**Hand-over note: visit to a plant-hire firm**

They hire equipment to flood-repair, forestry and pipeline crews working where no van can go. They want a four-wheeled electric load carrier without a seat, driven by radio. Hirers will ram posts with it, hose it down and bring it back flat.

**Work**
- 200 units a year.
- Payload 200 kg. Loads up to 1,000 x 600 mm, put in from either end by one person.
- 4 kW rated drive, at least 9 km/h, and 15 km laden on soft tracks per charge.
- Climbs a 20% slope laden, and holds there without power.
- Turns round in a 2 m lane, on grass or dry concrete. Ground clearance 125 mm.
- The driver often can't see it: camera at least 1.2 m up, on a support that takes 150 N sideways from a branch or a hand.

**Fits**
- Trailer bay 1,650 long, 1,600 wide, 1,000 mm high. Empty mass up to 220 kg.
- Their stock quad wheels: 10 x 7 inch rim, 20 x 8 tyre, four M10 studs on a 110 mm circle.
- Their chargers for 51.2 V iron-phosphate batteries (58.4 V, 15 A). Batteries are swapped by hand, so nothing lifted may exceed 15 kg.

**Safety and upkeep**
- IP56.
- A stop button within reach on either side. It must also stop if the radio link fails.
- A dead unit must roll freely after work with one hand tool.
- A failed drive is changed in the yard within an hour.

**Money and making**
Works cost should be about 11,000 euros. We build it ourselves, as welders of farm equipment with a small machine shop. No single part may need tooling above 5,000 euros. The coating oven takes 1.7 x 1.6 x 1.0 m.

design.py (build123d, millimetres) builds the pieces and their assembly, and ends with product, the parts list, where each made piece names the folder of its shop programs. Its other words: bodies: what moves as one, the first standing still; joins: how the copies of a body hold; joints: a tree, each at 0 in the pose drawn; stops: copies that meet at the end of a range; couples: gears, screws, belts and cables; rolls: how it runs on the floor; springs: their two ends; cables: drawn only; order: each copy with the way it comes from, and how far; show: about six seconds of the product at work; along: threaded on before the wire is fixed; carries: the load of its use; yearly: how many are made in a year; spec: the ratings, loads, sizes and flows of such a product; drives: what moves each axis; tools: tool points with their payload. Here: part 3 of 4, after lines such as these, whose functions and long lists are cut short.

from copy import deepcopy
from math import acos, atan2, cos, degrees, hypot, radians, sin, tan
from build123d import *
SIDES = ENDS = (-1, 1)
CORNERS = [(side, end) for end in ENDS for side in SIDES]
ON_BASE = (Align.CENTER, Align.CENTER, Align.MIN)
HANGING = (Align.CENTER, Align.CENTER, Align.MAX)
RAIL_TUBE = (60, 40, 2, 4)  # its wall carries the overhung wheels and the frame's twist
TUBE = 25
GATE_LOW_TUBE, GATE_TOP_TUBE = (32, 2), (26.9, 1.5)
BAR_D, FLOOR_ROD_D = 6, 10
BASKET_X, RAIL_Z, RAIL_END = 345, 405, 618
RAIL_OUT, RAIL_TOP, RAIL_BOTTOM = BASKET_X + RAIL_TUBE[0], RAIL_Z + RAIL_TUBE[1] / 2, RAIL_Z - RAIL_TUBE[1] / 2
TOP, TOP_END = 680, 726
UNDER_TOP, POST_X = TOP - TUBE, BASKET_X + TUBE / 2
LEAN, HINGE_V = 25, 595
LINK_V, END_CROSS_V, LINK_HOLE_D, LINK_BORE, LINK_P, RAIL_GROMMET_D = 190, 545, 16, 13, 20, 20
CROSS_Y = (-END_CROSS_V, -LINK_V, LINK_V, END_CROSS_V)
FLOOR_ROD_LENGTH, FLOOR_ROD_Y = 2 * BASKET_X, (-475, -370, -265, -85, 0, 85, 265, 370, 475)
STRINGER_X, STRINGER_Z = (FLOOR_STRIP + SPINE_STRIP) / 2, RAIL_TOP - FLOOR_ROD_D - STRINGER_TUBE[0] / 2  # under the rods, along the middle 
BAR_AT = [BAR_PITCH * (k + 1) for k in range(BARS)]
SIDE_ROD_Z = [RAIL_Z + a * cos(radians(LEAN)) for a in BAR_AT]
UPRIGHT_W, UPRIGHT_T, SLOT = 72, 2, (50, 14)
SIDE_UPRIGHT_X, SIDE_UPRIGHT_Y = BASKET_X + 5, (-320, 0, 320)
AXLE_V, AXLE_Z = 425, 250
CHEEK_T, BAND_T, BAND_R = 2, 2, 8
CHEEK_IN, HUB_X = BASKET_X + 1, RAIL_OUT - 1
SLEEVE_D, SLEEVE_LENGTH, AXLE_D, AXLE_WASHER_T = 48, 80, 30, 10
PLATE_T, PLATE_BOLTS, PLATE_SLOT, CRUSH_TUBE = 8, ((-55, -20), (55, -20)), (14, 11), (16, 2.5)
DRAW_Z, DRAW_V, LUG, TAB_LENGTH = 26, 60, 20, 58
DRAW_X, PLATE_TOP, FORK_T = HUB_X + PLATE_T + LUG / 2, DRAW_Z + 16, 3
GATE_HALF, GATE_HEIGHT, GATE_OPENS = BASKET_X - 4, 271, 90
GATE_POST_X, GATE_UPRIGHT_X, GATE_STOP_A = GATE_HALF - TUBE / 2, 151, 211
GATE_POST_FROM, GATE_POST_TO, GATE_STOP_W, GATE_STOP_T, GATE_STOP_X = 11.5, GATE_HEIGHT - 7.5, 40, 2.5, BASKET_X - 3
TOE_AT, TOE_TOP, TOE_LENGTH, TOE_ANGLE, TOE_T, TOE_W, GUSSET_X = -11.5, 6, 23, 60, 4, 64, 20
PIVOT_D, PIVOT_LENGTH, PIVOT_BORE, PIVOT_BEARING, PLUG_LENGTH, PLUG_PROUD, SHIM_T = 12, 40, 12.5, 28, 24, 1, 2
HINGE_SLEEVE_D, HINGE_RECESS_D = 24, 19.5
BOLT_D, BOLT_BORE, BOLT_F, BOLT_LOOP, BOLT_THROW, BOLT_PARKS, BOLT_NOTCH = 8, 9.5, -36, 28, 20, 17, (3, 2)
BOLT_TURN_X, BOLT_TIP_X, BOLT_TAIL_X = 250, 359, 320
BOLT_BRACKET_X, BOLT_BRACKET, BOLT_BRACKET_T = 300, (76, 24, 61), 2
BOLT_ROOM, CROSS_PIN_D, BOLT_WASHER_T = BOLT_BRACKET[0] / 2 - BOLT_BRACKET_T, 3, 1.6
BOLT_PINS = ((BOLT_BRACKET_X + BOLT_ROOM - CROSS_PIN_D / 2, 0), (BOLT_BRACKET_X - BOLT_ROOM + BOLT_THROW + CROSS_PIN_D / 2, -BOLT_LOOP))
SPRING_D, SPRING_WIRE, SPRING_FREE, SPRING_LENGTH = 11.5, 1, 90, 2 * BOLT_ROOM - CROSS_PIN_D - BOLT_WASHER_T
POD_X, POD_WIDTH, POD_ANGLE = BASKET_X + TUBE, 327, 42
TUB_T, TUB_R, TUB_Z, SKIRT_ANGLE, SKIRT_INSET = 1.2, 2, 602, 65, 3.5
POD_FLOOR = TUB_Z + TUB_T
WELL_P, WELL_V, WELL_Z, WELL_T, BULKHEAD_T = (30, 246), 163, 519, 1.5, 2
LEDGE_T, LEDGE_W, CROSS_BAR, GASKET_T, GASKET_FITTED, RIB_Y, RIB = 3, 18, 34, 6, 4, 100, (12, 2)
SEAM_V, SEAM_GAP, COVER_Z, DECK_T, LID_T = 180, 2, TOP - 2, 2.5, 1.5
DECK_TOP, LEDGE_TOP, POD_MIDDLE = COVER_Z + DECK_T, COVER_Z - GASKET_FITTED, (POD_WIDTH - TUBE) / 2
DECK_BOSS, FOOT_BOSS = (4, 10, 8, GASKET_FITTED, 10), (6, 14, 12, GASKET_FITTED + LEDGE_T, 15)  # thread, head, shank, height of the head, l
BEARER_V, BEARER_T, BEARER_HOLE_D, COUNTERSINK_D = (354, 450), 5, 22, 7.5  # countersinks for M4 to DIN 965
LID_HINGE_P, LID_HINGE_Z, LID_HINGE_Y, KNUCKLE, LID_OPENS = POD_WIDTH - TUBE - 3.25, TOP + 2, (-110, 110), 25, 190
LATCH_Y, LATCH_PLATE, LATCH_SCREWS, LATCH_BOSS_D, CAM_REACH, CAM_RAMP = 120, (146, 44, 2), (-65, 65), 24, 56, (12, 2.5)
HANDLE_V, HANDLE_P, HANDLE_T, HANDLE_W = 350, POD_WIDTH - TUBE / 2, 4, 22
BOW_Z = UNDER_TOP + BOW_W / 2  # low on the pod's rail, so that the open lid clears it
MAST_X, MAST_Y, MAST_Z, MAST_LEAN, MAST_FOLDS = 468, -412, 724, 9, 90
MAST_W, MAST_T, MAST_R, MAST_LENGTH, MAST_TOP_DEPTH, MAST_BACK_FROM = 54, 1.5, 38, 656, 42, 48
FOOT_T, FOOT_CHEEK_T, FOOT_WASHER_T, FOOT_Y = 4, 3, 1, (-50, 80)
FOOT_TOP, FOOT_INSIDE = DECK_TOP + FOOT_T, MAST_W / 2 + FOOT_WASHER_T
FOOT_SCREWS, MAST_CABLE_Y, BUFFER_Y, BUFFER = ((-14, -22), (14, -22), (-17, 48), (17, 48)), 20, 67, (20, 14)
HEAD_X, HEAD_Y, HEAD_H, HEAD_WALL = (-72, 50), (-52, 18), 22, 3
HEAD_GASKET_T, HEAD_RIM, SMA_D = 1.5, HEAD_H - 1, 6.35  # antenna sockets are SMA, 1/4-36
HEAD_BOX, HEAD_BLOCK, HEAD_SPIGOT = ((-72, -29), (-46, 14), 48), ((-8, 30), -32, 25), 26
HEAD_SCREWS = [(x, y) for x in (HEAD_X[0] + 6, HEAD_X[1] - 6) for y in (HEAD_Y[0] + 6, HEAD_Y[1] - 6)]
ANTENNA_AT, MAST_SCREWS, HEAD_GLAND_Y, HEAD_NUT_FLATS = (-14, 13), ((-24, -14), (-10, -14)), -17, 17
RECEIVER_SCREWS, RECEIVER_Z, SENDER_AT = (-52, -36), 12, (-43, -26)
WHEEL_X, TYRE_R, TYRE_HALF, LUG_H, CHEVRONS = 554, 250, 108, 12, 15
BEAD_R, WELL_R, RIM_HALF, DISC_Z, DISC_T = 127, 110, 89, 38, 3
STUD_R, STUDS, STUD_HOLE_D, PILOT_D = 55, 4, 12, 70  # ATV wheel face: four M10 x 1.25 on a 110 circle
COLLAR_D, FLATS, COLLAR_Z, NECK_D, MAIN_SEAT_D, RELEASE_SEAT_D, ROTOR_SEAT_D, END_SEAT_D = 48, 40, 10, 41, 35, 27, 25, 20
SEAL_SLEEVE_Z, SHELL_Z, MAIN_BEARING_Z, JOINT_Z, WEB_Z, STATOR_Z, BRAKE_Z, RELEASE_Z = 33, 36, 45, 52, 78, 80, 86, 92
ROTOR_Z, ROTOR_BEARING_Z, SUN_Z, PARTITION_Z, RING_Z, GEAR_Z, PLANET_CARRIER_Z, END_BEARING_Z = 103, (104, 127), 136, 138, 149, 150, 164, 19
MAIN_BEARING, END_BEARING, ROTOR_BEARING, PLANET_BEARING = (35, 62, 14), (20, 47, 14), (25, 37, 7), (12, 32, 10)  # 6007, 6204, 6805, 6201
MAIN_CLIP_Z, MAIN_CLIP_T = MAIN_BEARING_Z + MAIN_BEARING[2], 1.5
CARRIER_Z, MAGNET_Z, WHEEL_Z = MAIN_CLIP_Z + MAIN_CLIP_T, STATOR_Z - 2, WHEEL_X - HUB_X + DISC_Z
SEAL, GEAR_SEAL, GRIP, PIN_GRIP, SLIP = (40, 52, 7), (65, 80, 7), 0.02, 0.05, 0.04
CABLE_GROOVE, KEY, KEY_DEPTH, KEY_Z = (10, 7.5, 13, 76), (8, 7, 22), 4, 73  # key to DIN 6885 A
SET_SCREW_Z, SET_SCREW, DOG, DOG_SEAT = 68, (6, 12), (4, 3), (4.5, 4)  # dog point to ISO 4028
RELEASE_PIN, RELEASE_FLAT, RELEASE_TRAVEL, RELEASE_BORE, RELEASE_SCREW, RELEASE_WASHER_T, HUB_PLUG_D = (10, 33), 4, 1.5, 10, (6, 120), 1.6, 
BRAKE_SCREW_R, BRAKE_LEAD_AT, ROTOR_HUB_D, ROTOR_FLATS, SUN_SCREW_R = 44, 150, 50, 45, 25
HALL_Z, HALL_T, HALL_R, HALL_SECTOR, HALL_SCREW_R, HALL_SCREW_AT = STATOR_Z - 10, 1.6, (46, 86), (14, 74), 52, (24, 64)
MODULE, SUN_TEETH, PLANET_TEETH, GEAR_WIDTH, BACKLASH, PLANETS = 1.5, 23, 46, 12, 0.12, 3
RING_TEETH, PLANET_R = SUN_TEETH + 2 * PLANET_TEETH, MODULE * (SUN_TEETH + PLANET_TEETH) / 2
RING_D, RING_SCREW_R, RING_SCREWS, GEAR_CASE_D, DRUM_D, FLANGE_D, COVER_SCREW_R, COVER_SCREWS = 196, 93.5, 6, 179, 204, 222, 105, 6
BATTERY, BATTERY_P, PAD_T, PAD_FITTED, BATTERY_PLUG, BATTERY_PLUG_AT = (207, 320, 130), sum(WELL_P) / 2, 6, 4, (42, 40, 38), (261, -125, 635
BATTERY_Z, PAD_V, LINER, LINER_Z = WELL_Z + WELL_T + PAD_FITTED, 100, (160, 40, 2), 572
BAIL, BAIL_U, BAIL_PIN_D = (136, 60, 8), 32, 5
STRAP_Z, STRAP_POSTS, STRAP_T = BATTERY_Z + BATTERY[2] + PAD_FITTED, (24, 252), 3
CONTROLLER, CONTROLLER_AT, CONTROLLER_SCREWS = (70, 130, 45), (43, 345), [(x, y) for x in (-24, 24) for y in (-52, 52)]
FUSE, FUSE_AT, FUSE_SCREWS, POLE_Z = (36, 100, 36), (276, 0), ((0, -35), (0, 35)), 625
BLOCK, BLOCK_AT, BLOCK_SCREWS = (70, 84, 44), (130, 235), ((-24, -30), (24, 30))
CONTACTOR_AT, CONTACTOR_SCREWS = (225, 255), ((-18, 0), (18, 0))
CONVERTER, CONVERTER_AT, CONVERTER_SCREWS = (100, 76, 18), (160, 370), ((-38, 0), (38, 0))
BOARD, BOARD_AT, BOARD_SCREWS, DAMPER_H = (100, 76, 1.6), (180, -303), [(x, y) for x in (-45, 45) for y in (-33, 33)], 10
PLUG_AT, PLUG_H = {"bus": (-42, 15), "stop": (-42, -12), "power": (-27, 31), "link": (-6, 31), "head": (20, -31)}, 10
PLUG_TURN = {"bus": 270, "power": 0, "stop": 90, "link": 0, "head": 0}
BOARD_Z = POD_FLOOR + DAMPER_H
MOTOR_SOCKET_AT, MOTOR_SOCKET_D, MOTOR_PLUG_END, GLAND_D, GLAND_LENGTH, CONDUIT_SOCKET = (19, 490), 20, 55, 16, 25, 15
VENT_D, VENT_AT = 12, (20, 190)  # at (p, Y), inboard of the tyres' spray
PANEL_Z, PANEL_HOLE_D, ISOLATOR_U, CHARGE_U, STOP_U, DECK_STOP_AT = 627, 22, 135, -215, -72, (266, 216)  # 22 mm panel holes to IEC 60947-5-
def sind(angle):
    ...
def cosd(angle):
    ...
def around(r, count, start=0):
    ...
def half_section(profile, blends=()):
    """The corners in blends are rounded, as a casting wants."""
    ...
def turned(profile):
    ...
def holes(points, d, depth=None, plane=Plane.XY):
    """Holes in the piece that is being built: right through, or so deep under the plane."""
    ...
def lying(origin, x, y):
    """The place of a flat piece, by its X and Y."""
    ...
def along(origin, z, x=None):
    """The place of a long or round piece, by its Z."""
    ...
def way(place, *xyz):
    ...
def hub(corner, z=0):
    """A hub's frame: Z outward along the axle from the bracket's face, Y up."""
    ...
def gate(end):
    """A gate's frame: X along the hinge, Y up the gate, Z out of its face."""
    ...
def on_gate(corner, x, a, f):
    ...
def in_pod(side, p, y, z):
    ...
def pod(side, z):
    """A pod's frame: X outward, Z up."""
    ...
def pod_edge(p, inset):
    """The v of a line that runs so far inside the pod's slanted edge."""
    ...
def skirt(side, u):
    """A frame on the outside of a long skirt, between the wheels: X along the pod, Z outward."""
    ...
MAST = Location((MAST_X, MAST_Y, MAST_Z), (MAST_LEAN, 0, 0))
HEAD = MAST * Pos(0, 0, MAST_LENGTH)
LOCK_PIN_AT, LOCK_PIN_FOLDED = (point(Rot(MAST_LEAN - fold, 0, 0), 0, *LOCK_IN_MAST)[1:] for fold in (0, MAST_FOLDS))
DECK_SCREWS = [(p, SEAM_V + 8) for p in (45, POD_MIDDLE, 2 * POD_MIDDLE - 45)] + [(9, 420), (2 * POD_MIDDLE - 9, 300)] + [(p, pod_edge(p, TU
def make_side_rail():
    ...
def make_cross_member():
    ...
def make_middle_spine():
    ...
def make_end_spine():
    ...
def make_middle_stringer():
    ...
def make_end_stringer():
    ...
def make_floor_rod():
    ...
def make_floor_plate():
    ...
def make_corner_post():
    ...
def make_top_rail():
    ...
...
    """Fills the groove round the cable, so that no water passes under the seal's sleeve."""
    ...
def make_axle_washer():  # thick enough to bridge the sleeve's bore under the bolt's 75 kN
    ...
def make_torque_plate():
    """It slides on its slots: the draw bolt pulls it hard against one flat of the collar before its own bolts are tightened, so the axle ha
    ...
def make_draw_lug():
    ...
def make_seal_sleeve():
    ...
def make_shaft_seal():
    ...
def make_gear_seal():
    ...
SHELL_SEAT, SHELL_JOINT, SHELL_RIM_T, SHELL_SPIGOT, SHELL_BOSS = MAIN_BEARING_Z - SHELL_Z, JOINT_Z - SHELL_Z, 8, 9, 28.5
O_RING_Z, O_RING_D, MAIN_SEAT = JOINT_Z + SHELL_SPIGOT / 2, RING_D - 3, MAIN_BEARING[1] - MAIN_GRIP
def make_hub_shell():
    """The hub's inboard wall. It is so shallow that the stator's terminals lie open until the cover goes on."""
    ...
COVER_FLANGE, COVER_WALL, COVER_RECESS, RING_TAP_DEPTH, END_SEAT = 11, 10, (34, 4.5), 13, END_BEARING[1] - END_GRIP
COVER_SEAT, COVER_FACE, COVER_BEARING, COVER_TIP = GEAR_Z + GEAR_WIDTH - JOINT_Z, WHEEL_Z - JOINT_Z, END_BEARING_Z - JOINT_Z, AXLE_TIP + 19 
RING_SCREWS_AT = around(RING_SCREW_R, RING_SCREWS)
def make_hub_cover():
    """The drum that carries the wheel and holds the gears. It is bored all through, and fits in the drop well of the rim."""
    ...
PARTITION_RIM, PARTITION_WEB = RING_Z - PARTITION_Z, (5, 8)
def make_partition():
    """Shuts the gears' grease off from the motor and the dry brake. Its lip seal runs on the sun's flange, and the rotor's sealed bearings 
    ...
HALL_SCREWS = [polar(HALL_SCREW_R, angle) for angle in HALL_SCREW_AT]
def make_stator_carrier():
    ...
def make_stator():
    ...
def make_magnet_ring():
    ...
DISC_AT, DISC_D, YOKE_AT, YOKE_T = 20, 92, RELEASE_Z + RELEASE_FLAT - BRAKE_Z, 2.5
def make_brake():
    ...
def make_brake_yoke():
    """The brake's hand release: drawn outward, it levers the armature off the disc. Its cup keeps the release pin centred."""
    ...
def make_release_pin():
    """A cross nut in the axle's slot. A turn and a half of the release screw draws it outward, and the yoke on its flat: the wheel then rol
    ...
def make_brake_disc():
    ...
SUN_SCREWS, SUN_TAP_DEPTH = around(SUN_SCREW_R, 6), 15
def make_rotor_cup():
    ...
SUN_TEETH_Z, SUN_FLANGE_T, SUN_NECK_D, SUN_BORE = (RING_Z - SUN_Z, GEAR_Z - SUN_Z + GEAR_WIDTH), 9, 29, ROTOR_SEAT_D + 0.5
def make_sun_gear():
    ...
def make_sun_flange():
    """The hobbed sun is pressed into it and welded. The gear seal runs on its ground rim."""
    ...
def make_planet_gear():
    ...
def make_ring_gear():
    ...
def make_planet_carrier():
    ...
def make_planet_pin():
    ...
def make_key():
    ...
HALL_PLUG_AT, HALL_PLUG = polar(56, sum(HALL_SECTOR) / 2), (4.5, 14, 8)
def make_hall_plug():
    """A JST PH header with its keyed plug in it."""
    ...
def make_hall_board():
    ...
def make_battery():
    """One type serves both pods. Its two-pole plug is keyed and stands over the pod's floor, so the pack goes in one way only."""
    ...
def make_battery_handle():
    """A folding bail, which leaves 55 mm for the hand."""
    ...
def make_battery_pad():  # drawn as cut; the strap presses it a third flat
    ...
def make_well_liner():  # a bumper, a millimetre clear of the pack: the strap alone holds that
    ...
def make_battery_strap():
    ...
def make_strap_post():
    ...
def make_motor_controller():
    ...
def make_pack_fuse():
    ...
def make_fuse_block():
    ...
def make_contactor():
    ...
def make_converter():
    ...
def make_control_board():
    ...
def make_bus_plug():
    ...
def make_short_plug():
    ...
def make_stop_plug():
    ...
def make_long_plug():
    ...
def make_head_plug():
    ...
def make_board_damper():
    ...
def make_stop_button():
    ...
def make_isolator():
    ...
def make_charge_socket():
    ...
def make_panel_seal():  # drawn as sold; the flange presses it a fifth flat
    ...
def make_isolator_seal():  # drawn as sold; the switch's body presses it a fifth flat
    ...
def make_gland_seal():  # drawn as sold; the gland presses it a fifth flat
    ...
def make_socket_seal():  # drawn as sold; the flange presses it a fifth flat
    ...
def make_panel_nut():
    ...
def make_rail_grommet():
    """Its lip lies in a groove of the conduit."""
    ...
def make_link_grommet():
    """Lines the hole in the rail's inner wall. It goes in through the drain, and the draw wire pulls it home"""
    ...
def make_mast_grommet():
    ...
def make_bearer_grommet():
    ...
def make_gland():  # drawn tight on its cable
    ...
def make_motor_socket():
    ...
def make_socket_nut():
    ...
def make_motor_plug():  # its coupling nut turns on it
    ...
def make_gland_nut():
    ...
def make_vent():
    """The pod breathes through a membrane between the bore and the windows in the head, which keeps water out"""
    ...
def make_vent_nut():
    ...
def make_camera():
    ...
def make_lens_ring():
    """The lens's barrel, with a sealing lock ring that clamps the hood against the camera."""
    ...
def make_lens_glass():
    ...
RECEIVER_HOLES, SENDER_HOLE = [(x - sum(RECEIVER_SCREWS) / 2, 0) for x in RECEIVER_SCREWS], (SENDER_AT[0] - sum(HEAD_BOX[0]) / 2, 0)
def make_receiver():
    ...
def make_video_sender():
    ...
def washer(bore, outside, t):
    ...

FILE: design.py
def nut(d, flats, height, collar=0):
    with BuildPart() as piece:
        with BuildSketch():
            RegularPolygon(flats / 2, 6, major_radius=False)
        extrude(amount=height)
        if collar:
            Cone(flats / 2 - 0.1, flats * 0.4, height + collar, align=ON_BASE)
        holes([(0, 0)], d)
    return piece.part


def hex_bolt(d, length):
    flats, height = {10: (16, 6.4), 16: (24, 10)}[d]
    with BuildPart() as bolt:
        with BuildSketch():
            RegularPolygon(flats / 2, 6, major_radius=False)
        extrude(amount=height)
        Cylinder(d / 2, length, align=HANGING)
    return bolt.part


def socket_screw(profile, key, top):
    with BuildPart() as screw:
        revolve(half_section(profile), Axis.Z)
        with BuildSketch(Plane.XY.offset(top)):
            RegularPolygon(key / 2, 6, major_radius=False)
        extrude(amount=-0.55 * key, mode=Mode.SUBTRACT)
    return screw.part


def cap_screw(d, length):
    head, key = {3: (5.5, 2.5), 4: (7, 3), 5: (8.5, 4), 6: (10, 5)}[d]
    return socket_screw([(0, -length), (d, -length), (d, 0), (head, 0), (head, d, d / 10), (0, d)], key, d)


def button_screw(d, length):
    head, key = {3: (5.7, 2), 4: (7.6, 2.5), 5: (9.5, 3), 6: (10.5, 4)}[d]
    return socket_screw([(0, -length), (d, -length), (d, 0), (head, 0), (head, 0.1 * d), (1.4 * d, 0.4 * d), (0.8 * d, 0.55 * d), (0, 0.55 * d)], key, 0.55 * d)


def countersunk_screw(d, length):
    head, land = {4: (COUNTERSINK_D, 0.4)}[d]
    return socket_screw([(0, land - length), (d, land - length), (d, (d - head) / 2), (head, 0), (head, land), (0, land)], 0.625 * d, land)


def tapping_screw(d, length):
    return turned([(0, -length), (d, 0.8 * d - length), (d, 0), (1.9 * d, 0), (1.9 * d, 0.83 * d, 0.3 * d), (0, 0.83 * d)])


def inner_ring(bearing):
    bore, outside, width = bearing
    return washer(bore, bore + 0.32 * (outside - bore), width)


def outer_ring(bearing, corner):
    bore, outside, width = bearing
    inside, lip = bore + 0.32 * (outside - bore) + 0.2, outside - 0.32 * (outside - bore)
    return turned([(inside, 0.3), (lip, 0.3), (lip, 0), (outside, 0, corner), (outside, width, corner), (lip, width), (lip, width - 0.3), (inside, width - 0.3)])


def circlip(bore, outside, t):
    with BuildPart() as clip:
        add(washer(bore, outside, t))
        Box(outside, bore / 6, t, align=(Align.MIN, Align.CENTER, Align.MIN), mode=Mode.SUBTRACT)
    return clip.part


def make_o_ring():
    with BuildPart() as ring:
        Torus(O_RING_D / 2 + 1, 1)
    return ring.part


def make_hinge_screw():
    return socket_screw([(0, -PIVOT_LENGTH - 16), (10, -PIVOT_LENGTH - 16), (10, -PIVOT_LENGTH), (PIVOT_D, -PIVOT_LENGTH), (PIVOT_D, 0), (18, 0), (18, 9, 1), (0, 9)], 6, 9)


SET_SCREW_BODY = SET_SCREW[1] - DOG[1]


def make_set_screw():
    d, length = SET_SCREW
    return socket_screw([(0, -length), (DOG[0], -length, 0.3), (DOG[0], -SET_SCREW_BODY), (d, -SET_SCREW_BODY, 0.5), (d, 0), (0, 0)], 3, 0)


def make_wheel_stud():
    """Pressed in from inside, it stops on its head and can't turn on its knurl."""
    return turned([(0, -3), (16, -3, 0.5), (16, 0), (STUD_HOLE_D + PIN_GRIP, 0), (STUD_HOLE_D + PIN_GRIP, COVER_WALL - 1), (10, COVER_WALL), (10, 30, 0.6), (0, 30)])


def make_cross_pin():
    """A slotted spring pin, as it sits in its hole."""
    with BuildPart() as pin:
        revolve(half_section([(1.8, 0), (CROSS_PIN_D + 2 * GRIP, 0, 0.3), (CROSS_PIN_D + 2 * GRIP, 16, 0.3), (1.8, 16)]), Axis.Z)
        Box(0.3, CROSS_PIN_D, 16, align=(Align.CENTER, Align.MIN, Align.MIN), mode=Mode.SUBTRACT)
    return pin.part


def make_clinch_nut():
    return turned([(4, -0.9), (5.4, -0.9), (5.4, 0), (7.9, 0), (7.9, 2), (4, 2)])


def make_main_bearing_inner():
    return inner_ring(MAIN_BEARING)


def make_main_bearing_outer():
    return outer_ring(MAIN_BEARING, 1)


def make_deck_screw():
    return countersunk_screw(4, 8)


def make_latch_screw():
    return button_screw(4, 8)


def make_bolt_washer():
    return washer(8.4, 16, BOLT_WASHER_T)


def make_foot_screw():
    return button_screw(6, 16)


def make_head_cover_screw():
    return tapping_screw(2.9, 13)


def make_head_screw():
    return tapping_screw(3.5, 9.5)


def make_radio_screw():
    return button_screw(3, 8)


def make_antenna_nut():
    return nut(SMA_D, 8, 2)


def make_draw_bolt():
    return hex_bolt(10, 160)


def make_plate_bolt():
    return hex_bolt(10, 100)


def make_plate_nut():
    return nut(10, 16, 8.4, 3)


def make_axle_bolt():
    return hex_bolt(16, 45)


def make_shell_circlip():
    return circlip(56, 65, 2)


def make_brake_screw():
    return cap_screw(5, 16)


def make_hall_spacer():
    return washer(3.2, 6, WEB_Z - HALL_Z)


def make_hall_screw():
    return cap_screw(3, 16)


def make_carrier_circlip():
    return circlip(33, 41, MAIN_CLIP_T)


def make_rotor_bearing_inner():
    return inner_ring(ROTOR_BEARING)


def make_rotor_bearing_outer():
    return outer_ring(ROTOR_BEARING, 0.3)


def make_rotor_circlip():
    return circlip(23.9, 29.9, CLIP_T)


def make_sun_screw():
    return button_screw(5, 20)


def make_planet_bearing_inner():
    return inner_ring(PLANET_BEARING)


def make_planet_bearing_outer():
    return outer_ring(PLANET_BEARING, 0.8)


def make_planet_circlip():
    return circlip(11.5, 15, 1)


def make_end_bearing_inner():
    return inner_ring(END_BEARING)


def make_end_bearing_outer():
    return outer_ring(END_BEARING, 1)


def make_cover_screw():
    return cap_screw(5, 20)


def make_ring_screw():
    return cap_screw(4, 30)


def make_release_screw():
    return cap_screw(*RELEASE_SCREW)


def make_release_washer():
    return washer(6.4, 18, RELEASE_WASHER_T)


def make_hub_plug():
    return socket_screw([(0, -10), (HUB_PLUG_D, -10, 0.6), (HUB_PLUG_D, 0), (21, 0), (21, 3, 0.5), (0, 3)], 8, 3)


def make_wheel_nut():
    return nut(10, 16, 8.4, 3)


def make_strap_screw():
    return button_screw(6, 12)


def make_floor_screw():
    return button_screw(5, 8)


def make_damper_screw():
    return button_screw(3, 5)


# ---------------------------------------------------------------- Assembly

UP, DOWN, ACROSS = (0, 0, 1), (0, 0, -1), (1, 0, 0)
FLIP = Rot(180, 0, 0)
FLOOR_SCREWS = [*[(side, at) for side in SIDES for at in UNIT_SCREWS], *[(1, at) for at in shifted(CONVERTER_SCREWS, CONVERTER_AT)]]


def copies(piece, places):
    return [place * piece for place in places]


def in_hubs(z, points=((0, 0),), turn=Rot(0, 0, 0)):
    return [hub(corner, z) * Pos(*at) * turn for corner in CORNERS for at in points]


def at_brackets(*xs):
    return [lying((side * x, end * AXLE_V, AXLE_Z), (0, end, 0), UP) for side, end in CORNERS for x in xs]


def at_bolts(x):
    return [lying(on_gate((side, end), x, GATE_HEIGHT, BOLT_F), (side, 0, 0), way(gate(end), *UP)) for side, end in CORNERS]


def side_rods(k):
    return [along((side * (SIDE_UPRIGHT_X + (UPRIGHT_T + BAR_D) / 2), 0, SIDE_ROD_Z[k]), (0, 1, 0), UP) for side in SIDES]


def lid_hinges(gap):
    return [pod(side, LID_HINGE_Z) * Pos(LID_HINGE_P, y + gap) * Rot(-90, 0, 0) for side in SIDES for y in LID_HINGE_Y]


def latch(corner):
    side, end = corner
    return lying(in_pod(side, POD_MIDDLE, end * LATCH_Y, COVER_Z + LID_T), (end, 0, 0), (0, end, 0))


def on_floor(side, at, z=POD_FLOOR):
    return Pos(in_pod(side, *at, z))


def unit(side, at, z=POD_FLOOR):
    return pod(side, z) * Pos(*at)


def header(name):
    return BOARD_PLACE * Pos(*PLUG_AT[name], BOARD[2]) * Rot(0, 0, PLUG_TURN[name])


def bail(corner):
    side, end = corner
    return lying(in_pod(side, BATTERY_P, end * BAIL_U, BATTERY_Z + BATTERY[2] + BAIL[2] / 2), (end, 0, 0), (0, end, 0))


def motor_sockets(z):
    return [on_floor(side, (MOTOR_SOCKET_AT[0], end * MOTOR_SOCKET_AT[1]), z) for side, end in CORNERS]


def links(z):
    return [on_floor(side, (LINK_P, -LINK_V), z) for side in SIDES]


def vents(z):
    return [on_floor(side, VENT_AT, z) for side in SIDES]


def beside_mast(x, y=0, z=0):
    return along((MAST_X + x, MAST_Y + y, MAST_Z + z), (x, 0, 0))


def liners(side):
    """On the four walls of a battery well."""
    walls = [((WELL_P[0] + WELL_T, 0), (side, 0, 0)), ((WELL_P[1] - WELL_T, 0), (-side, 0, 0)), *[((BATTERY_P, end * WELL_V), (0, -end, 0)) for end in ENDS]]
    return [along(in_pod(side, *at, LINER_Z), inward, Vector(inward).cross(Vector(UP))) for at, inward in walls]


PLANET_AT = around(PLANET_R, PLANETS)
PLANET_PLACES = [hub(corner, GEAR_Z) * Pos(*at) * Rot(0, 0, 180 / PLANET_TEETH + 360 * k / PLANETS * (1 + SUN_TEETH / PLANET_TEETH)) for corner in CORNERS for k, at in enumerate(PLANET_AT)]
FOOT = Pos(MAST_X, MAST_Y, DECK_TOP)
CAMERA = HEAD * Pos(0, 0, HEAD_H) * LENS
ANTENNAS = [HEAD * along((x, *ANTENNA_AT), (side, 0, 0), (0, 0, -side)) for side, x in zip(SIDES, HEAD_X)]
RECEIVER_PLACE = along((sum(RECEIVER_SCREWS) / 2, HEAD_Y[0] + HEAD_WALL, RECEIVER_Z), (0, 1, 0), ACROSS)
SENDER_PLACE = along((sum(HEAD_BOX[0]) / 2, HEAD_BOX[1][0] + HEAD_WALL, SENDER_AT[1]), (0, 1, 0), ACROSS)
BOARD_PLACE = unit(1, BOARD_AT, BOARD_Z)
ISOLATORS, CHARGE_SOCKETS = ([skirt(side, u) for side in SIDES] for u in (ISOLATOR_U, CHARGE_U))
BUTTONS = [skirt(-1, STOP_U), unit(1, DECK_STOP_AT, DECK_TOP)]

if __name__ == "__main__":
    assembly = Compound(children=[
        *copies(make_side_rail(), [along((side * (BASKET_X + RAIL_OUT) / 2, 0, RAIL_Z), (0, 1, 0), (side, 0, 0)) for side in SIDES]),  # Side rail
        *copies(make_cross_member(), [along((0, y, RAIL_Z), ACROSS, UP) for y in CROSS_Y]),  # Cross member
        along((0, 0, RAIL_TOP - FLOOR_ROD_D - TUBE / 2), (0, 1, 0), ACROSS) * make_middle_spine(),  # Middle spine-1
        *copies(make_end_spine(), [along((0, end * (LINK_V + END_CROSS_V) / 2, RAIL_TOP - FLOOR_ROD_D - TUBE / 2), (0, 1, 0), ACROSS) for end in ENDS]),  # End spine
        *copies(make_middle_stringer(), [along((side * STRINGER_X, 0, STRINGER_Z), (0, 1, 0), UP) for side in SIDES]),  # Middle stringer
        *copies(make_end_stringer(), [along((side * STRINGER_X, end * (LINK_V + END_CROSS_V) / 2, STRINGER_Z), (0, 1, 0), UP) for side, end in CORNERS]),  # End stringer
        *copies(make_floor_rod(), [along((0, y, RAIL_TOP - FLOOR_ROD_D / 2), ACROSS, UP) for y in FLOOR_ROD_Y]),  # Floor rod
        Pos(0, 0, RAIL_TOP) * make_floor_plate(),  # Floor plate-1
        *copies(make_corner_post(), [along(on_gate((side, end), POST_X, ((RAIL_TOP + UNDER_TOP) / 2 - RAIL_Z) / cosd(LEAN), 0), way(gate(end), 0, 1, 0), way(gate(end), *UP)) for side, end in CORNERS]),  # Corner post
        *copies(make_top_rail(), [along((side * POST_X, 0, TOP - TUBE / 2), (0, -side, 0), (side, 0, 0)) for side in SIDES]),  # Top rail
        *copies(make_side_rod_a(), side_rods(0)),  # Side rod A
        *copies(make_side_rod_b(), side_rods(1)),  # Side rod B
        *copies(make_side_rod_c(), side_rods(2)),  # Side rod C
        *copies(make_side_rod_d(), side_rods(3)),  # Side rod D
        *copies(make_side_rod_e(), side_rods(4)),  # Side rod E
        *copies(make_side_upright(), [lying((side * SIDE_UPRIGHT_X, y, RAIL_TOP), (0, 1, 0), UP) for side in SIDES for y in SIDE_UPRIGHT_Y]),  # Side upright
        *copies(make_gate_stop(), [gate(end) * Pos(-side * end * GATE_STOP_X, GATE_STOP_A, -(TUBE + GATE_STOP_T) / 2) for side, end in CORNERS]),  # Gate stop
        *copies(make_hinge_sleeve(), [along(on_gate(corner, BASKET_X, 0, 0), (corner[0], 0, 0)) for corner in CORNERS]),  # Hinge sleeve
        *copies(make_bracket_cheek(), at_brackets(HUB_X - CHEEK_T / 2, CHEEK_IN + CHEEK_T / 2)),  # Bracket cheek
        *copies(make_bracket_band(), at_brackets((BASKET_X + RAIL_OUT) / 2)),  # Bracket band
        *copies(make_axle_sleeve(), in_hubs(-SLEEVE_LENGTH)),  # Axle sleeve
        *copies(make_crush_tube(), in_hubs(-CHEEK_T - CRUSH_LENGTH / 2, PLATE_BOLTS)),  # Crush tube
        *copies(make_draw_tab(), [along((side * (DRAW_X - TAB_HOLE), end * (RAIL_END + BAND_T + LUG / 2), AXLE_Z + DRAW_Z), (side, 0, 0), (0, -end, 0)) for side, end in CORNERS]),  # Draw tab
        *copies(make_pod_diagonal(), [along(in_pod(side, HANDLE_P / 2, end * pod_edge(HANDLE_P / 2, TUBE / 2), TOP - TUBE / 2), (side * sind(POD_ANGLE), -end * cosd(POD_ANGLE), 0), (side * cosd(POD_ANGLE), end * sind(POD_ANGLE), 0)) for side, end in CORNERS]),  # Pod diagonal
        *copies(make_pod_rail(), [along(in_pod(side, HANDLE_P, 0, TOP - TUBE / 2), (0, 1, 0), (side, 0, 0)) for side in SIDES]),  # Pod rail
        *copies(make_handle(), [lying(in_pod(side, HANDLE_P, end * HANDLE_V, TOP), (0, -end, 0), UP) for side, end in CORNERS]),  # Handle
        *copies(make_switch_bow(), [lying(in_pod(side, POD_WIDTH, side * u, BOW_Z), (0, -side, 0), (side, 0, 0)) for side, u in ((-1, ISOLATOR_U), (1, ISOLATOR_U), (-1, STOP_U))]),  # Switch bow
        pod(-1, TUB_Z) * make_left_tub(),  # Left tub-1
        pod(1, TUB_Z) * make_right_tub(),  # Right tub-1
        *copies(make_pod_wall(), [lying(in_pod(side, TUB_T / 2, 0, TUB_Z), (0, 1, 0), UP) for side in SIDES]),  # Pod wall
        *copies(make_battery_well(), [pod(side, WELL_Z) * Pos(BATTERY_P, 0) for side in SIDES]),  # Battery well
        *copies(make_bulkhead(), [lying(in_pod(side, 0, end * (WELL_V + BULKHEAD_T / 2), RAIL_TOP), (side, 0, 0), UP) for side, end in CORNERS]),  # Bulkhead
        *copies(make_ledge(), [pod(side, LEDGE_TOP - LEDGE_T) for side in SIDES]),  # Ledge
        *copies(make_gasket(), [lying(in_pod(side, 0, 0, LEDGE_TOP + GASKET_T / 2), (side, 0, 0), (0, end, 0)) for side, end in CORNERS]),  # Gasket
        *copies(make_lid_seal(), [pod(side, LEDGE_TOP) for side in SIDES]),  # Lid seal
        *copies(make_deck_boss(), [on_floor(side, (p, end * v), LEDGE_TOP) for side, end in CORNERS for p, v in DECK_SCREWS]),  # Deck boss
        pod(-1, COVER_Z) * make_deck_a(),  # Deck A-1
        pod(1, COVER_Z) * make_stop_deck(),  # Stop deck-1
        pod(-1, COVER_Z) * make_deck_b(),  # Deck B-1
        pod(1, COVER_Z) * make_mast_deck(),  # Mast deck-1
        *copies(make_deck_screw(), [on_floor(side, (p, end * v), DECK_TOP) for side, end in CORNERS for p, v in DECK_SCREWS]),  # Deck screw
        *copies(make_lid_rib(), [lying(in_pod(side, POD_MIDDLE, end * RIB_Y, COVER_Z), ACROSS, UP) for side in SIDES for end in ENDS]),  # Lid rib
        *copies(make_lid(), [pod(side, COVER_Z) for side in SIDES]),  # Lid
        *copies(make_lid_hinge_pin(), lid_hinges(0)),  # Lid hinge pin
        *copies(make_lid_hinge_socket(), lid_hinges(0.2)),  # Lid hinge socket
        *copies(make_latch_plate(), [latch(corner) for corner in CORNERS]),  # Latch plate
        *copies(make_latch_cam(), [latch(corner) for corner in CORNERS]),  # Latch cam
        *copies(make_clinch_nut(), [latch(corner) * Pos(x, 0, -LID_T) * FLIP for corner in CORNERS for x in LATCH_SCREWS]),  # Clinch nut
        *copies(make_latch_screw(), [latch(corner) * Pos(x, 0, LATCH_PLATE[2]) for corner in CORNERS for x in LATCH_SCREWS]),  # Latch screw
        *copies(make_gate_low_rail(), [gate(end) * Rot(0, 90, 0) for end in ENDS]),  # Gate low rail
        *copies(make_gate_top_rail(), [gate(end) * Pos(0, GATE_HEIGHT) * Rot(0, 90, 0) for end in ENDS]),  # Gate top rail
        *copies(make_gate_post(), [along(on_gate((side, end), GATE_POST_X, 0, 0), way(gate(end), 0, 1, 0), way(gate(end), *UP)) for side, end in CORNERS]),  # Gate post
        *copies(make_gate_rod(), [gate(end) * Pos(0, a) * Rot(0, 90, 0) for end in ENDS for a in BAR_AT]),  # Gate rod
        *copies(make_gate_upright(), [gate(end) * Pos(-side * end * GATE_UPRIGHT_X, 0) for side, end in CORNERS]),  # Gate upright
        *copies(make_gate_toe(), [gate(end) * Pos(-side * end * GATE_UPRIGHT_X, 0) for side, end in CORNERS]),  # Gate toe
        *copies(make_toe_gusset(), [gate(end) * lying((-side * end * GATE_UPRIGHT_X + x, 0, 0), (0, 1, 0), UP) for side, end in CORNERS for x in (-GUSSET_X, GUSSET_X)]),  # Toe gusset
        *copies(make_hinge_shim(), [along(on_gate(corner, GATE_HALF + PLUG_PROUD, 0, 0), (corner[0], 0, 0)) for corner in CORNERS]),  # Hinge shim
        *copies(make_gate_plug(), [along(on_gate(corner, GATE_HALF + PLUG_PROUD, 0, 0), (-corner[0], 0, 0)) for corner in CORNERS]),  # Gate plug
        *copies(make_hinge_screw(), [along(on_gate(corner, GATE_HALF + PLUG_PROUD + PIVOT_LENGTH, 0, 0), (corner[0], 0, 0)) for corner in CORNERS]),  # Hinge screw
        *copies(make_bolt_bracket(), [gate(end) * Pos(-side * end * BOLT_BRACKET_X, GATE_HEIGHT, -GATE_TOP_TUBE[0] / 2) * FLIP for side, end in CORNERS]),  # Bolt bracket
        *copies(make_gate_bolt(), at_bolts(BOLT_TURN_X)),  # Gate bolt
        *copies(make_bolt_spring(), [place * Rot(0, 90, 0) for place in at_bolts(BOLT_BRACKET_X - BOLT_ROOM)]),  # Bolt spring
        *copies(make_bolt_washer(), [place * Rot(0, 90, 0) for place in at_bolts(BOLT_BRACKET_X - BOLT_ROOM + SPRING_LENGTH)]),  # Bolt washer
        *copies(make_cross_pin(), [place * Pos(x, y, -8) for place in at_bolts(0) for x, y in BOLT_PINS]),  # Cross pin
        MAST * make_mast(),  # Mast-1
        MAST * make_mast_back(),  # Mast back-1
        MAST * Rot(0, 90, 0) * make_mast_sleeve(),  # Mast sleeve-1
        FOOT * make_mast_foot(),  # Mast foot-1
        lying(in_pod(1, 0, 0, LEDGE_TOP - LEDGE_T - BEARER_T / 2), ACROSS, (0, -1, 0)) * make_mast_bearer(),  # Mast bearer-1

        *copies(make_foot_boss(), [FOOT * Pos(*at, -DECK_T - FOOT_BOSS[3]) for at in FOOT_SCREWS]),  # Foot boss
        FOOT * Pos(0, MAST_CABLE_Y, -DECK_T - FOOT_BOSS[3]) * FLIP * make_bearer_grommet(),  # Bearer grommet-1
        *copies(make_foot_cheek(), [lying((MAST_X + side * (FOOT_INSIDE + FOOT_CHEEK_T / 2), MAST_Y, MAST_Z), (0, 1, 0), UP) for side in SIDES]),  # Foot cheek
        *copies(make_foot_screw(), [FOOT * Pos(*at, FOOT_T) for at in FOOT_SCREWS]),  # Foot screw
        *copies(make_friction_washer(), [beside_mast(side * MAST_W / 2) for side in SIDES]),  # Friction washer
        beside_mast(-LOCK_GRIP / 2) * make_mast_knob(),  # Mast knob-1
        beside_mast(LOCK_GRIP / 2) * make_mast_nut(),  # Mast nut-1
        beside_mast(-LOCK_GRIP / 2, *LOCK_PIN_AT) * make_lock_pin(),  # Lock pin-1
        FOOT * Pos(0, BUFFER_Y, FOOT_T) * FLIP * make_mast_buffer(),  # Mast buffer-1
        FOOT * Pos(0, MAST_CABLE_Y, FOOT_T) * FLIP * make_mast_grommet(),  # Mast grommet-1
        HEAD * make_head(),  # Head-1
        HEAD * Pos(0, 0, HEAD_RIM) * make_head_gasket(),  # Head gasket-1
        HEAD * Pos(0, 0, HEAD_H) * make_head_cover(),  # Head cover-1
        *copies(make_head_cover_screw(), [HEAD * Pos(*at, HEAD_H + HEAD_WALL) for at in HEAD_SCREWS]),  # Head cover screw
        *copies(make_head_screw(), [HEAD * along((MAST_W / 2, *at), ACROSS) for at in MAST_SCREWS]),  # Head screw
        CAMERA * Pos(0, 0, -HEAD_WALL) * make_camera(),  # Camera-1
        CAMERA * make_lens_ring(),  # Lens ring-1
        CAMERA * Pos(0, 0, 2) * make_lens_glass(),  # Lens glass-1
        HEAD * Pos(0, HEAD_GLAND_Y, -HEAD_SPIGOT) * FLIP * make_head_gland(),  # Head gland-1
        HEAD * Pos(0, HEAD_GLAND_Y, HEAD_WALL - HEAD_SPIGOT) * make_head_gland_nut(),  # Head gland nut-1
        HEAD * RECEIVER_PLACE * make_receiver(),  # Receiver-1
        HEAD * SENDER_PLACE * make_video_sender(),  # Video sender-1
        *copies(make_radio_screw(), [HEAD * place * Pos(*at, -HEAD_WALL) * FLIP for place, at in (*[(RECEIVER_PLACE, at) for at in RECEIVER_HOLES], (SENDER_PLACE, SENDER_HOLE))]),  # Radio screw
        *copies(make_antenna(), ANTENNAS),  # Antenna
        *copies(make_antenna_nut(), [place * Pos(0, 0, -HEAD_WALL) * FLIP for place in ANTENNAS]),  # Antenna nut
        *copies(make_torque_plate(), in_hubs(0)),  # Torque plate
        *copies(make_conduit_fork(), in_hubs(0, [(0, PLATE_TOP + FORK_T)], Rot(90, 0, 0))),  # Conduit fork
        *copies(make_draw_lug(), [along((side * DRAW_X, end * (AXLE_V + DRAW_V), AXLE_Z + DRAW_Z), (0, end, 0), ACROSS) for side, end in CORNERS]),  # Draw lug
        *copies(make_draw_bolt(), [along((side * DRAW_X, end * (RAIL_END + BAND_T + LUG), AXLE_Z + DRAW_Z), (0, end, 0), ACROSS) for side, end in CORNERS]),  # Draw bolt
        *copies(make_plate_bolt(), in_hubs(PLATE_T, PLATE_BOLTS)),  # Plate bolt
        *copies(make_plate_nut(), in_hubs(CHEEK_IN - HUB_X, PLATE_BOLTS, FLIP)),  # Plate nut
        *copies(make_axle(), in_hubs(0)),  # Axle
        *copies(make_axle_washer(), in_hubs(-SLEEVE_LENGTH, turn=FLIP)),  # Axle washer
        *copies(make_axle_bolt(), in_hubs(-SLEEVE_LENGTH - AXLE_WASHER_T, turn=FLIP)),  # Axle bolt
        *copies(make_seal_sleeve(), in_hubs(SEAL_SLEEVE_Z)),  # Seal sleeve
        *copies(make_potting(), in_hubs(SEAL_SLEEVE_Z)),  # Potting
        *copies(make_shaft_seal(), in_hubs(SHELL_Z + SEAL[2], turn=FLIP)),  # Shaft seal
        *copies(make_hub_shell(), in_hubs(SHELL_Z)),  # Hub shell
        *copies(make_main_bearing_inner(), in_hubs(MAIN_BEARING_Z)),  # Main bearing inner
        *copies(make_main_bearing_outer(), in_hubs(MAIN_BEARING_Z)),  # Main bearing outer
        *copies(make_shell_circlip(), in_hubs(MAIN_CLIP_Z)),  # Shell circlip
        *copies(make_key(), [hub(corner) * along((0, -KEY_SEAT, KEY_Z), (0, -1, 0), UP) for corner in CORNERS]),  # Key
        *copies(make_stator_carrier(), in_hubs(CARRIER_Z)),  # Stator carrier
        *copies(make_stator(), in_hubs(STATOR_Z)),  # Stator
        *copies(make_brake(), in_hubs(BRAKE_Z)),  # Brake
        *copies(make_brake_disc(), in_hubs(BRAKE_Z)),  # Brake disc
        *copies(make_brake_yoke(), in_hubs(BRAKE_Z + YOKE_AT)),  # Brake yoke
        *copies(make_release_pin(), in_hubs(RELEASE_Z, turn=Rot(0, 90, 0))),  # Release pin
        *copies(make_release_washer(), in_hubs(AXLE_TIP)),  # Release washer
        *copies(make_release_screw(), in_hubs(AXLE_TIP + RELEASE_WASHER_T)),  # Release screw
        *copies(make_brake_screw(), in_hubs(WEB_Z, around(BRAKE_SCREW_R, 3), FLIP)),  # Brake screw
        *copies(make_hall_board(), in_hubs(HALL_Z - HALL_T)),  # Hall board
        *copies(make_hall_plug(), in_hubs(HALL_Z - HALL_T, [HALL_PLUG_AT], Rot(0, 0, sum(HALL_SECTOR) / 2))),  # Hall plug
        *copies(make_hall_spacer(), in_hubs(HALL_Z, HALL_SCREWS)),  # Hall spacer
        *copies(make_hall_screw(), in_hubs(HALL_Z - HALL_T, HALL_SCREWS, FLIP)),  # Hall screw
        *copies(make_carrier_circlip(), in_hubs(MAIN_CLIP_Z)),  # Carrier circlip
        *copies(make_rotor_cup(), in_hubs(ROTOR_Z)),  # Rotor cup
        *copies(make_magnet_ring(), in_hubs(MAGNET_Z)),  # Magnet ring
        *copies(make_rotor_bearing_inner(), [hub(corner, z) for corner in CORNERS for z in ROTOR_BEARING_Z]),  # Rotor bearing inner
        *copies(make_rotor_bearing_outer(), [hub(corner, z) for corner in CORNERS for z in ROTOR_BEARING_Z]),  # Rotor bearing outer
        *copies(make_rotor_circlip(), [hub(corner, z) for corner in CORNERS for z in ROTOR_CLIPS]),  # Rotor circlip
        *copies(make_sun_gear(), in_hubs(SUN_Z)),  # Sun gear
        *copies(make_sun_flange(), in_hubs(SUN_Z)),  # Sun flange
        *copies(make_sun_screw(), in_hubs(SUN_Z + SUN_FLANGE_T, SUN_SCREWS)),  # Sun screw
        *copies(make_planet_gear(), PLANET_PLACES),  # Planet gear
        *copies(make_planet_bearing_inner(), in_hubs(GEAR_Z, PLANET_AT)),  # Planet bearing inner
        *copies(make_planet_bearing_outer(), in_hubs(GEAR_Z, PLANET_AT)),  # Planet bearing outer
        *copies(make_planet_pin(), in_hubs(PLANET_CARRIER_Z, PLANET_AT)),  # Planet pin
        *copies(make_planet_circlip(), in_hubs(GEAR_Z - 1, PLANET_AT)),  # Planet circlip
        *copies(make_planet_carrier(), in_hubs(PLANET_CARRIER_Z)),  # Planet carrier
        *copies(make_set_screw(), in_hubs(SET_SCREW_Z, [(-(MAIN_SEAT_D - SLIP) / 2 - SET_SCREW_BODY, 0)], Rot(0, -90, 0))),  # Set screw
        *copies(make_ring_gear(), in_hubs(RING_Z)),  # Ring gear
        *copies(make_partition(), in_hubs(PARTITION_Z)),  # Partition
        *copies(make_gear_seal(), in_hubs(PARTITION_Z)),  # Gear seal
        *copies(make_ring_screw(), in_hubs(PARTITION_Z + PARTITION_WEB[0], RING_SCREWS_AT, FLIP)),  # Ring screw
        *copies(make_o_ring(), in_hubs(O_RING_Z)),  # O-ring
        *copies(make_hub_cover(), in_hubs(JOINT_Z)),  # Hub cover
        *copies(make_hub_plug(), in_hubs(JOINT_Z + COVER_TIP)),  # Hub plug
        *copies(make_end_bearing_inner(), in_hubs(END_BEARING_Z)),  # End bearing inner
        *copies(make_end_bearing_outer(), in_hubs(END_BEARING_Z)),  # End bearing outer
        *copies(make_cover_screw(), in_hubs(JOINT_Z - SHELL_RIM_T, around(COVER_SCREW_R, COVER_SCREWS), FLIP)),  # Cover screw
        *copies(make_wheel_stud(), in_hubs(WHEEL_Z - COVER_WALL, around(STUD_R, STUDS, 45))),  # Wheel stud
        *copies(make_rim(), in_hubs(WHEEL_X - HUB_X)),  # Rim
        *copies(make_tyre(), in_hubs(WHEEL_X - HUB_X)),  # Tyre
        *copies(make_wheel_nut(), in_hubs(WHEEL_Z + DISC_T, around(STUD_R, STUDS, 45))),  # Wheel nut
        *copies(make_conduit_a(), [hub(CORNERS[0]), hub(CORNERS[3])]),  # Conduit A
        *copies(make_conduit_b(), [hub(CORNERS[1]), hub(CORNERS[2])]),  # Conduit B
        *copies(make_motor_socket(), [place * FLIP for place in motor_sockets(TUB_Z)]),  # Motor socket
        *copies(make_socket_seal(), [place * FLIP for place in motor_sockets(TUB_Z)]),  # Socket seal
        *copies(make_socket_nut(), [place * Rot(0, 0, 30) for place in motor_sockets(POD_FLOOR)]),  # Socket nut
        *copies(make_motor_plug(), [place * FLIP for place in motor_sockets(TUB_Z)]),  # Motor plug
        *copies(make_gland(), [place * FLIP * Rot(0, 0, 30) for place in links(TUB_Z)]),  # Gland
        *copies(make_gland_seal(), [place * FLIP for place in links(TUB_Z)]),  # Gland seal
        *copies(make_gland_nut(), [place * Rot(0, 0, 30) for place in links(POD_FLOOR)]),  # Gland nut
        *copies(make_vent(), [place * FLIP for place in vents(TUB_Z)]),  # Vent
        *copies(make_vent_nut(), vents(POD_FLOOR)),  # Vent nut
        *copies(make_link_grommet(), [along((side * (BASKET_X + RAIL_TUBE[2]), -LINK_V, RAIL_Z), (-side, 0, 0)) for side in SIDES]),  # Link grommet
        *copies(make_rail_grommet(), [place * FLIP for place in links(RAIL_TOP)]),  # Rail grommet
        *copies(make_link_conduit(), [place * Rot(90, 0, 0) for place in links(LINK_CONDUIT_Z)]),  # Link conduit
        *copies(make_battery(), [unit(side, (BATTERY_P, 0), BATTERY_Z) for side in SIDES]),  # Battery
        *copies(make_battery_handle(), [bail(corner) for corner in CORNERS]),  # Battery handle
        *copies(make_battery_pad(), [on_floor(side, (BATTERY_P, y), z) for side in SIDES for y, z in ((-PAD_V, WELL_Z + WELL_T), (PAD_V, WELL_Z + WELL_T), (0, STRAP_Z - PAD_T))]),  # Battery pad
        *copies(make_well_liner(), [place for side in SIDES for place in liners(side)]),  # Well liner
        *copies(make_battery_strap(), [on_floor(side, (BATTERY_P, 0), STRAP_Z) for side in SIDES]),  # Battery strap
        *copies(make_strap_post(), [on_floor(side, (p, 0)) for side in SIDES for p in STRAP_POSTS]),  # Strap post
        *copies(make_strap_screw(), [on_floor(side, (p, 0), STRAP_Z + STRAP_T) for side in SIDES for p in STRAP_POSTS]),  # Strap screw
        *copies(make_motor_controller(), [lying(in_pod(side, CONTROLLER_AT[0], end * CONTROLLER_AT[1], POD_FLOOR), (end, 0, 0), (0, end, 0)) for side, end in CORNERS]),  # Motor controller
        *copies(make_pack_fuse(), [unit(side, FUSE_AT) for side in SIDES]),  # Pack fuse
        *copies(make_fuse_block(), [unit(side, BLOCK_AT) for side in SIDES]),  # Fuse block
        *copies(make_contactor(), [unit(side, CONTACTOR_AT) for side in SIDES]),  # Contactor
        unit(1, CONVERTER_AT) * make_converter(),  # Converter-1
        *copies(make_floor_screw(), [unit(side, at, TUB_Z) * FLIP for side, at in FLOOR_SCREWS]),  # Floor screw
        BOARD_PLACE * make_control_board(),  # Control board-1
        header("bus") * make_bus_plug(),  # Bus plug-1
        header("power") * make_short_plug(),  # Short plug-1
        header("stop") * make_stop_plug(),  # Stop plug-1
        header("link") * make_long_plug(),  # Long plug-1
        header("head") * make_head_plug(),  # Head plug-1
        *copies(make_board_damper(), [BOARD_PLACE * Pos(*at, -DAMPER_H) for at in BOARD_SCREWS]),  # Board damper
        *copies(make_damper_screw(), [BOARD_PLACE * Pos(*at, z) * turn for z, turn in ((-DAMPER_H - TUB_T, FLIP), (BOARD[2], Rot(0, 0, 0))) for at in BOARD_SCREWS]),  # Damper screw
        *copies(make_stop_button(), BUTTONS),  # Stop button
        *copies(make_isolator(), ISOLATORS),  # Isolator
        *copies(make_charge_socket(), CHARGE_SOCKETS),  # Charge socket
        *copies(make_panel_seal(), [*CHARGE_SOCKETS, *BUTTONS]),  # Panel seal
        *copies(make_isolator_seal(), [place * Pos(0, 0, -TUB_T) * FLIP for place in ISOLATORS]),  # Isolator seal
        *copies(make_panel_nut(), [*[place * Pos(0, 0, -t) * FLIP for place, t in zip((*CHARGE_SOCKETS, *BUTTONS), (TUB_T, TUB_T, TUB_T, DECK_T))], *ISOLATORS]),  # Panel nut
    ])


# ---------------------------------------------------------------- The product

OLIVE, ZINC, STEEL, DARK = "#566e4e paint", "zinc steel", "mild steel S235", "#3d4048 plastic"
SHEET, BLACK, RUBBER = "steel DC01", "black plastic", "black rubber"
WHEELS = ["near left", "near right", "far left", "far right"]
GATES, LIDS = ["near gate", "far gate"], ["left lid", "right lid"]
FOUR = list(zip((1, 2, 3, 4), CORNERS, WHEELS))


def one(name, k=1):
    return f"{name}-{k}"


def some(name, count, k=1):
    """The k-th set of so many copies."""
    return [one(name, (k - 1) * count + n + 1) for n in range(count)]


def made(material, finish, *names, **more):
    return {name: {"folder": name.lower().replace(" ", "_"), "material": material, "finish": finish, **more} for name in names}


def bought(name, finish, grams, **more):
    return {"bought": name, "finish": finish, "grams": grams, **more}


def thread(male, d, pitch, start, stop, points=((0, 0),)):
    return [{"male": male, "d": d, "pitch": pitch, "from": [*at, start], "to": [*at, stop]} for at in points]


def tapped(points):
    return thread(False, 5, 0.8, 0, 9, points)


MOTOR = "frameless brushless outer-rotor motor kit 160 x 40, 48 V 1 kW, 18 Nm rated, 40 Nm peak, 550 rpm, 0.15 ohm, class H"
BRAKE_UNIT = "spring-applied twin-disc holding brake 106 x 29 with central pull release, 25 Nm, 48 V 14 W"
WHEEL_UNIT = "ATV wheel 10x7, offset 5+2, 4 x 110, with valve and tubeless tyre 20x8-10"
LATCH_UNIT = "sealed stainless quarter-turn latch with folding bail and detent"
MAIN_BEARING_UNIT, END_BEARING_UNIT = "deep groove ball bearing 6007-2RS C4 35x62x14", "deep groove ball bearing 6204-2RS C4 20x47x14"
ROTOR_BEARING_UNIT = "deep groove ball bearing 6805-2RS C4 25x37x7"
PACK_UNIT = "LiFePO4 battery pack 51.2 V 30 Ah with BMS protection and thermistor, 120 A, keyed plug and folding handles"
LENS_UNIT = "M12x0.5 lens with sealing lock ring, IP67"
CONNECTOR = "of a sealed motor connector with 3 poles for 60 A and 8 for 2 A, IP67"

pieces = {
    **made("structural steel S355", OLIVE, "Side rail", "Cross member", "Middle spine", "End spine", "Corner post", "Top rail", "Pod diagonal", "Pod rail", "Gate post",
           "Floor rod", *[f"Side rod {c}" for c in "ABCDE"], "Gate rod", "Handle", "Switch bow", "Mast bearer", "Torque plate", "Gate low rail", "Gate toe", "Toe gusset", "Axle sleeve"),
    **made(STEEL, OLIVE, "Side upright", "Gate stop", "Hinge sleeve", "Bracket cheek", "Bracket band", "Crush tube", "Draw tab", "Draw lug", "Conduit fork", "Bulkhead", "Ledge",
           "Strap post", "Lid rib", "Lid hinge pin", "Lid hinge socket", "Gate top rail", "Gate upright", "Mast sleeve", "Mast foot", "Foot cheek"),
    **made(SHEET, OLIVE, "Floor plate", "Left tub", "Right tub", "Pod wall", "Battery well", "Lid", "Mast", "Mast back", "Bolt bracket"),
    **made(STEEL, OLIVE, "Gate plug", threads=thread(False, 10, 1.5, 0, PLUG_LENGTH)),
    **made(STEEL, OLIVE, "Deck boss", "Foot boss"),
    **made(STEEL, ZINC, "Battery strap"),
    **made("structural steel S355", ZINC, "Axle washer"),
    **made("aluminium 5052-H32", OLIVE, "Deck A", "Deck B", "Mast deck", "Stop deck"),
    **made("foam", "black foam", "Gasket", "Head gasket", "Battery pad", "Well liner"),
    **made("stainless steel 304", "stainless steel", "Gate bolt", "Bolt spring", "Seal sleeve"),
    **made("PA12", DARK, "Head", "Head cover"),
    **made("alloy steel 42CrMo4", "blackened steel", "Axle", "Ring gear"),
    **made("alloy steel 42CrMo4", "steel", "Planet gear"),
    **made("steel C45", "steel", "Planet pin"),
    **made("steel C45", "steel", "Release pin", threads=[{"male": False, "d": 6, "pitch": 1, "from": [-RELEASE_FLAT, 0, 0], "to": [RELEASE_PIN[0] / 2, 0, 0]}]),
    **made("case-hardening steel 16MnCr5", "steel", "Sun gear"),
    **made("structural steel S355", "steel", "Sun flange"),
    **made("aluminium A356", "black paint", "Hub shell", "Hub cover"),
    **made("aluminium 6061-T6", "aluminium", "Stator carrier", "Rotor cup", "Partition"),
    **made("aluminium 7075-T6", "aluminium", "Planet carrier"),
    **made("FR4", "green plastic", "Hall board", "Control board"),
    **made("structural steel S355", OLIVE, "Middle stringer", "End stringer"),
    **{name: {"bought": size} for name, size in {
        "Clinch nut": "CLINCH M4", "Bolt washer": "ISO7089 M8", "Strap screw": "ISO7380 M6x12",
        "Head cover screw": "TAPPING 2.9x13", "Head screw": "TAPPING 3.5x9.5", "Plate bolt": "ISO4017 M10x100", "Plate nut": "ISO10511 M10", "Axle bolt": "ISO4017 M16x45",
        "Brake screw": "ISO4762 M5x16", "Hall screw": "ISO4762 M3x16", "Sun screw": "ISO7380 M5x20", "Ring screw": "ISO4762 M4x30",
        "Cover screw": "ISO4762 M5x20", "Release screw": "ISO4762 M6x120", "Wheel nut": "ISO10511 M10x1.25", "Mast buffer": f"FOOT {BUFFER[0]}x{BUFFER[1]}",
        "O-ring": f"ORING {O_RING_D}x2", "Planet bearing inner": "BEARING 6201", "Planet bearing outer": "BEARING 6201"}.items()},
    "Deck screw": bought("countersunk screw DIN 965 M4x8 with star socket and locking patch", OLIVE, 0.9, material="steel", threads=thread(True, 4, 0.7, -1.8, -7.6)),
    # Every screw whose hole leads into a pod or the mast's head seals under its head.
    **{name: bought(f"sealing screw {shape} M{d}x{length} with captive O-ring and locking patch", "stainless steel", grams, material="stainless steel 304", threads=thread(True, d, pitch, 0, -length))
       for name, shape, d, pitch, length, grams in (("Latch screw", "ISO 7380", 4, 0.7, 8, 1.2), ("Foot screw", "ISO 7380", 6, 1, 16, 4.6), ("Floor screw", "ISO 7380", 5, 0.8, 8, 2),
                                                    ("Damper screw", "ISO 7380", 3, 0.5, 5, 0.45), ("Radio screw", "ISO 7380", 3, 0.5, 8, 0.6))},
    "Panel seal": bought("flat sealing ring 22x29x1", RUBBER, 0.35, material="rubber EPDM"),
    "Isolator seal": bought("flat sealing ring 22x34x1", RUBBER, 0.65, material="rubber EPDM"),
    "Gland seal": bought("flat sealing ring 16x19x1", RUBBER, 0.1, material="rubber EPDM"),
    "Socket seal": bought("flat sealing ring 20x26x1", RUBBER, 0.25, material="rubber EPDM"),
    "Potting": bought("two-part silicone potting compound", RUBBER, 1.4, material="silicone"),
    "Draw bolt": {"bought": "ISO4017 M10x160", "finish": OLIVE},
    "Lid seal": bought("hollow D seal 7x6 of sponge rubber, self-adhesive, 0.08 N/mm at 2 mm", "black foam", 18, material="foam"),
    "Hinge shim": bought(f"nylon shim washer {PIVOT_D + 1}x{HINGE_SLEEVE_D}x{SHIM_T}", BLACK, 0.7, material="PA6"),
    "Wheel stud": bought("knurled press-in wheel stud M10x1.25x30, 10.9", ZINC, 25, material="steel", threads=thread(True, 10, 1.25, COVER_WALL, 30)),
    "Set screw": bought("set screw with dog point ISO 4028 M6x12", "blackened steel", 1.6, material="steel", threads=thread(True, SET_SCREW[0], 1, 0, -SET_SCREW_BODY)),
    "Release washer": bought("washer ISO 7093 6.4x18x1.6", ZINC, 2.8, material="steel"),
    "Hub plug": bought("screw plug M16x1.5x10 with captive sealing ring", ZINC, 20, material="steel", threads=thread(True, HUB_PLUG_D, 1.5, 0, -10)),
    "Hinge screw": bought("shoulder screw ISO 7379 12x40, M10", "blackened steel", 60, material="steel", threads=thread(True, 10, 1.5, -PIVOT_LENGTH, -PIVOT_LENGTH - 16)),
    "Latch plate": bought(LATCH_UNIT, "stainless steel", 110, material="stainless steel 304"),
    "Latch cam": bought(LATCH_UNIT, "stainless steel", 70, material="stainless steel 304"),
    "Friction washer": bought("fibre friction washer 10.5x30x1", BLACK, 1, material="phenolic laminate"),
    "Mast knob": bought("star knob 40 with stud M10x75", "#6d7384 plastic", 65, threads=thread(True, 10, 1.5, 0, -75)),
    "Mast nut": bought("star knob 30 with brass nut M10", BLACK, 20, threads=thread(False, 10, 1.5, 0, 15)),
    "Lock pin": bought("stainless ball lock pin 10x63", "blackened steel", 58, material="stainless steel 304"),

    "Camera": bought("night camera 19 x 19 for an M12 lens, 12 V 1 W", BLACK, 8, threads=thread(False, 12, 0.5, 0, -7)),
    "Lens ring": bought(LENS_UNIT, BLACK, 4, threads=thread(True, 12, 0.5, 0, -HEAD_WALL - 6)),
    "Lens glass": bought(LENS_UNIT, "clear", 0.6, material="glass"),
    "Head gland": bought("cable gland M12x1.5 with sealing ring, for 6 mm, IP68", BLACK, 4, material="PA6", threads=thread(True, 12, 1.5, 0, -8)),
    "Head gland nut": bought("gland lock nut M12x1.5", BLACK, 1, material="PA6", threads=thread(False, 12, 1.5, 0, 5)),
    "Receiver": bought("radio control receiver 915 MHz, 12 V 1 W, with failsafe contact and plug strip", BLACK, 10, threads=thread(False, 3, 0.5, 0, 6, RECEIVER_HOLES)),
    "Video sender": bought("video transmitter 5.8 GHz in a finned case, 12 V 3 W", "aluminium", 30, threads=thread(False, 3, 0.5, 0, 6, [SENDER_HOLE])),
    "Antenna": bought("elbow stub antenna on an SMA bulkhead socket with O-ring, IP67", "brass", 8, threads=thread(True, SMA_D, 0.7, 0, -9)),
    "Antenna nut": bought("SMA panel nut", "brass", 0.4, threads=thread(False, SMA_D, 0.7, 0, 2)),
    "Shaft seal": bought("double-lip shaft seal 40x52x7", RUBBER, 11, material="rubber NBR"),
    "Gear seal": bought("shaft seal 65x80x7", RUBBER, 24, material="rubber FKM"),
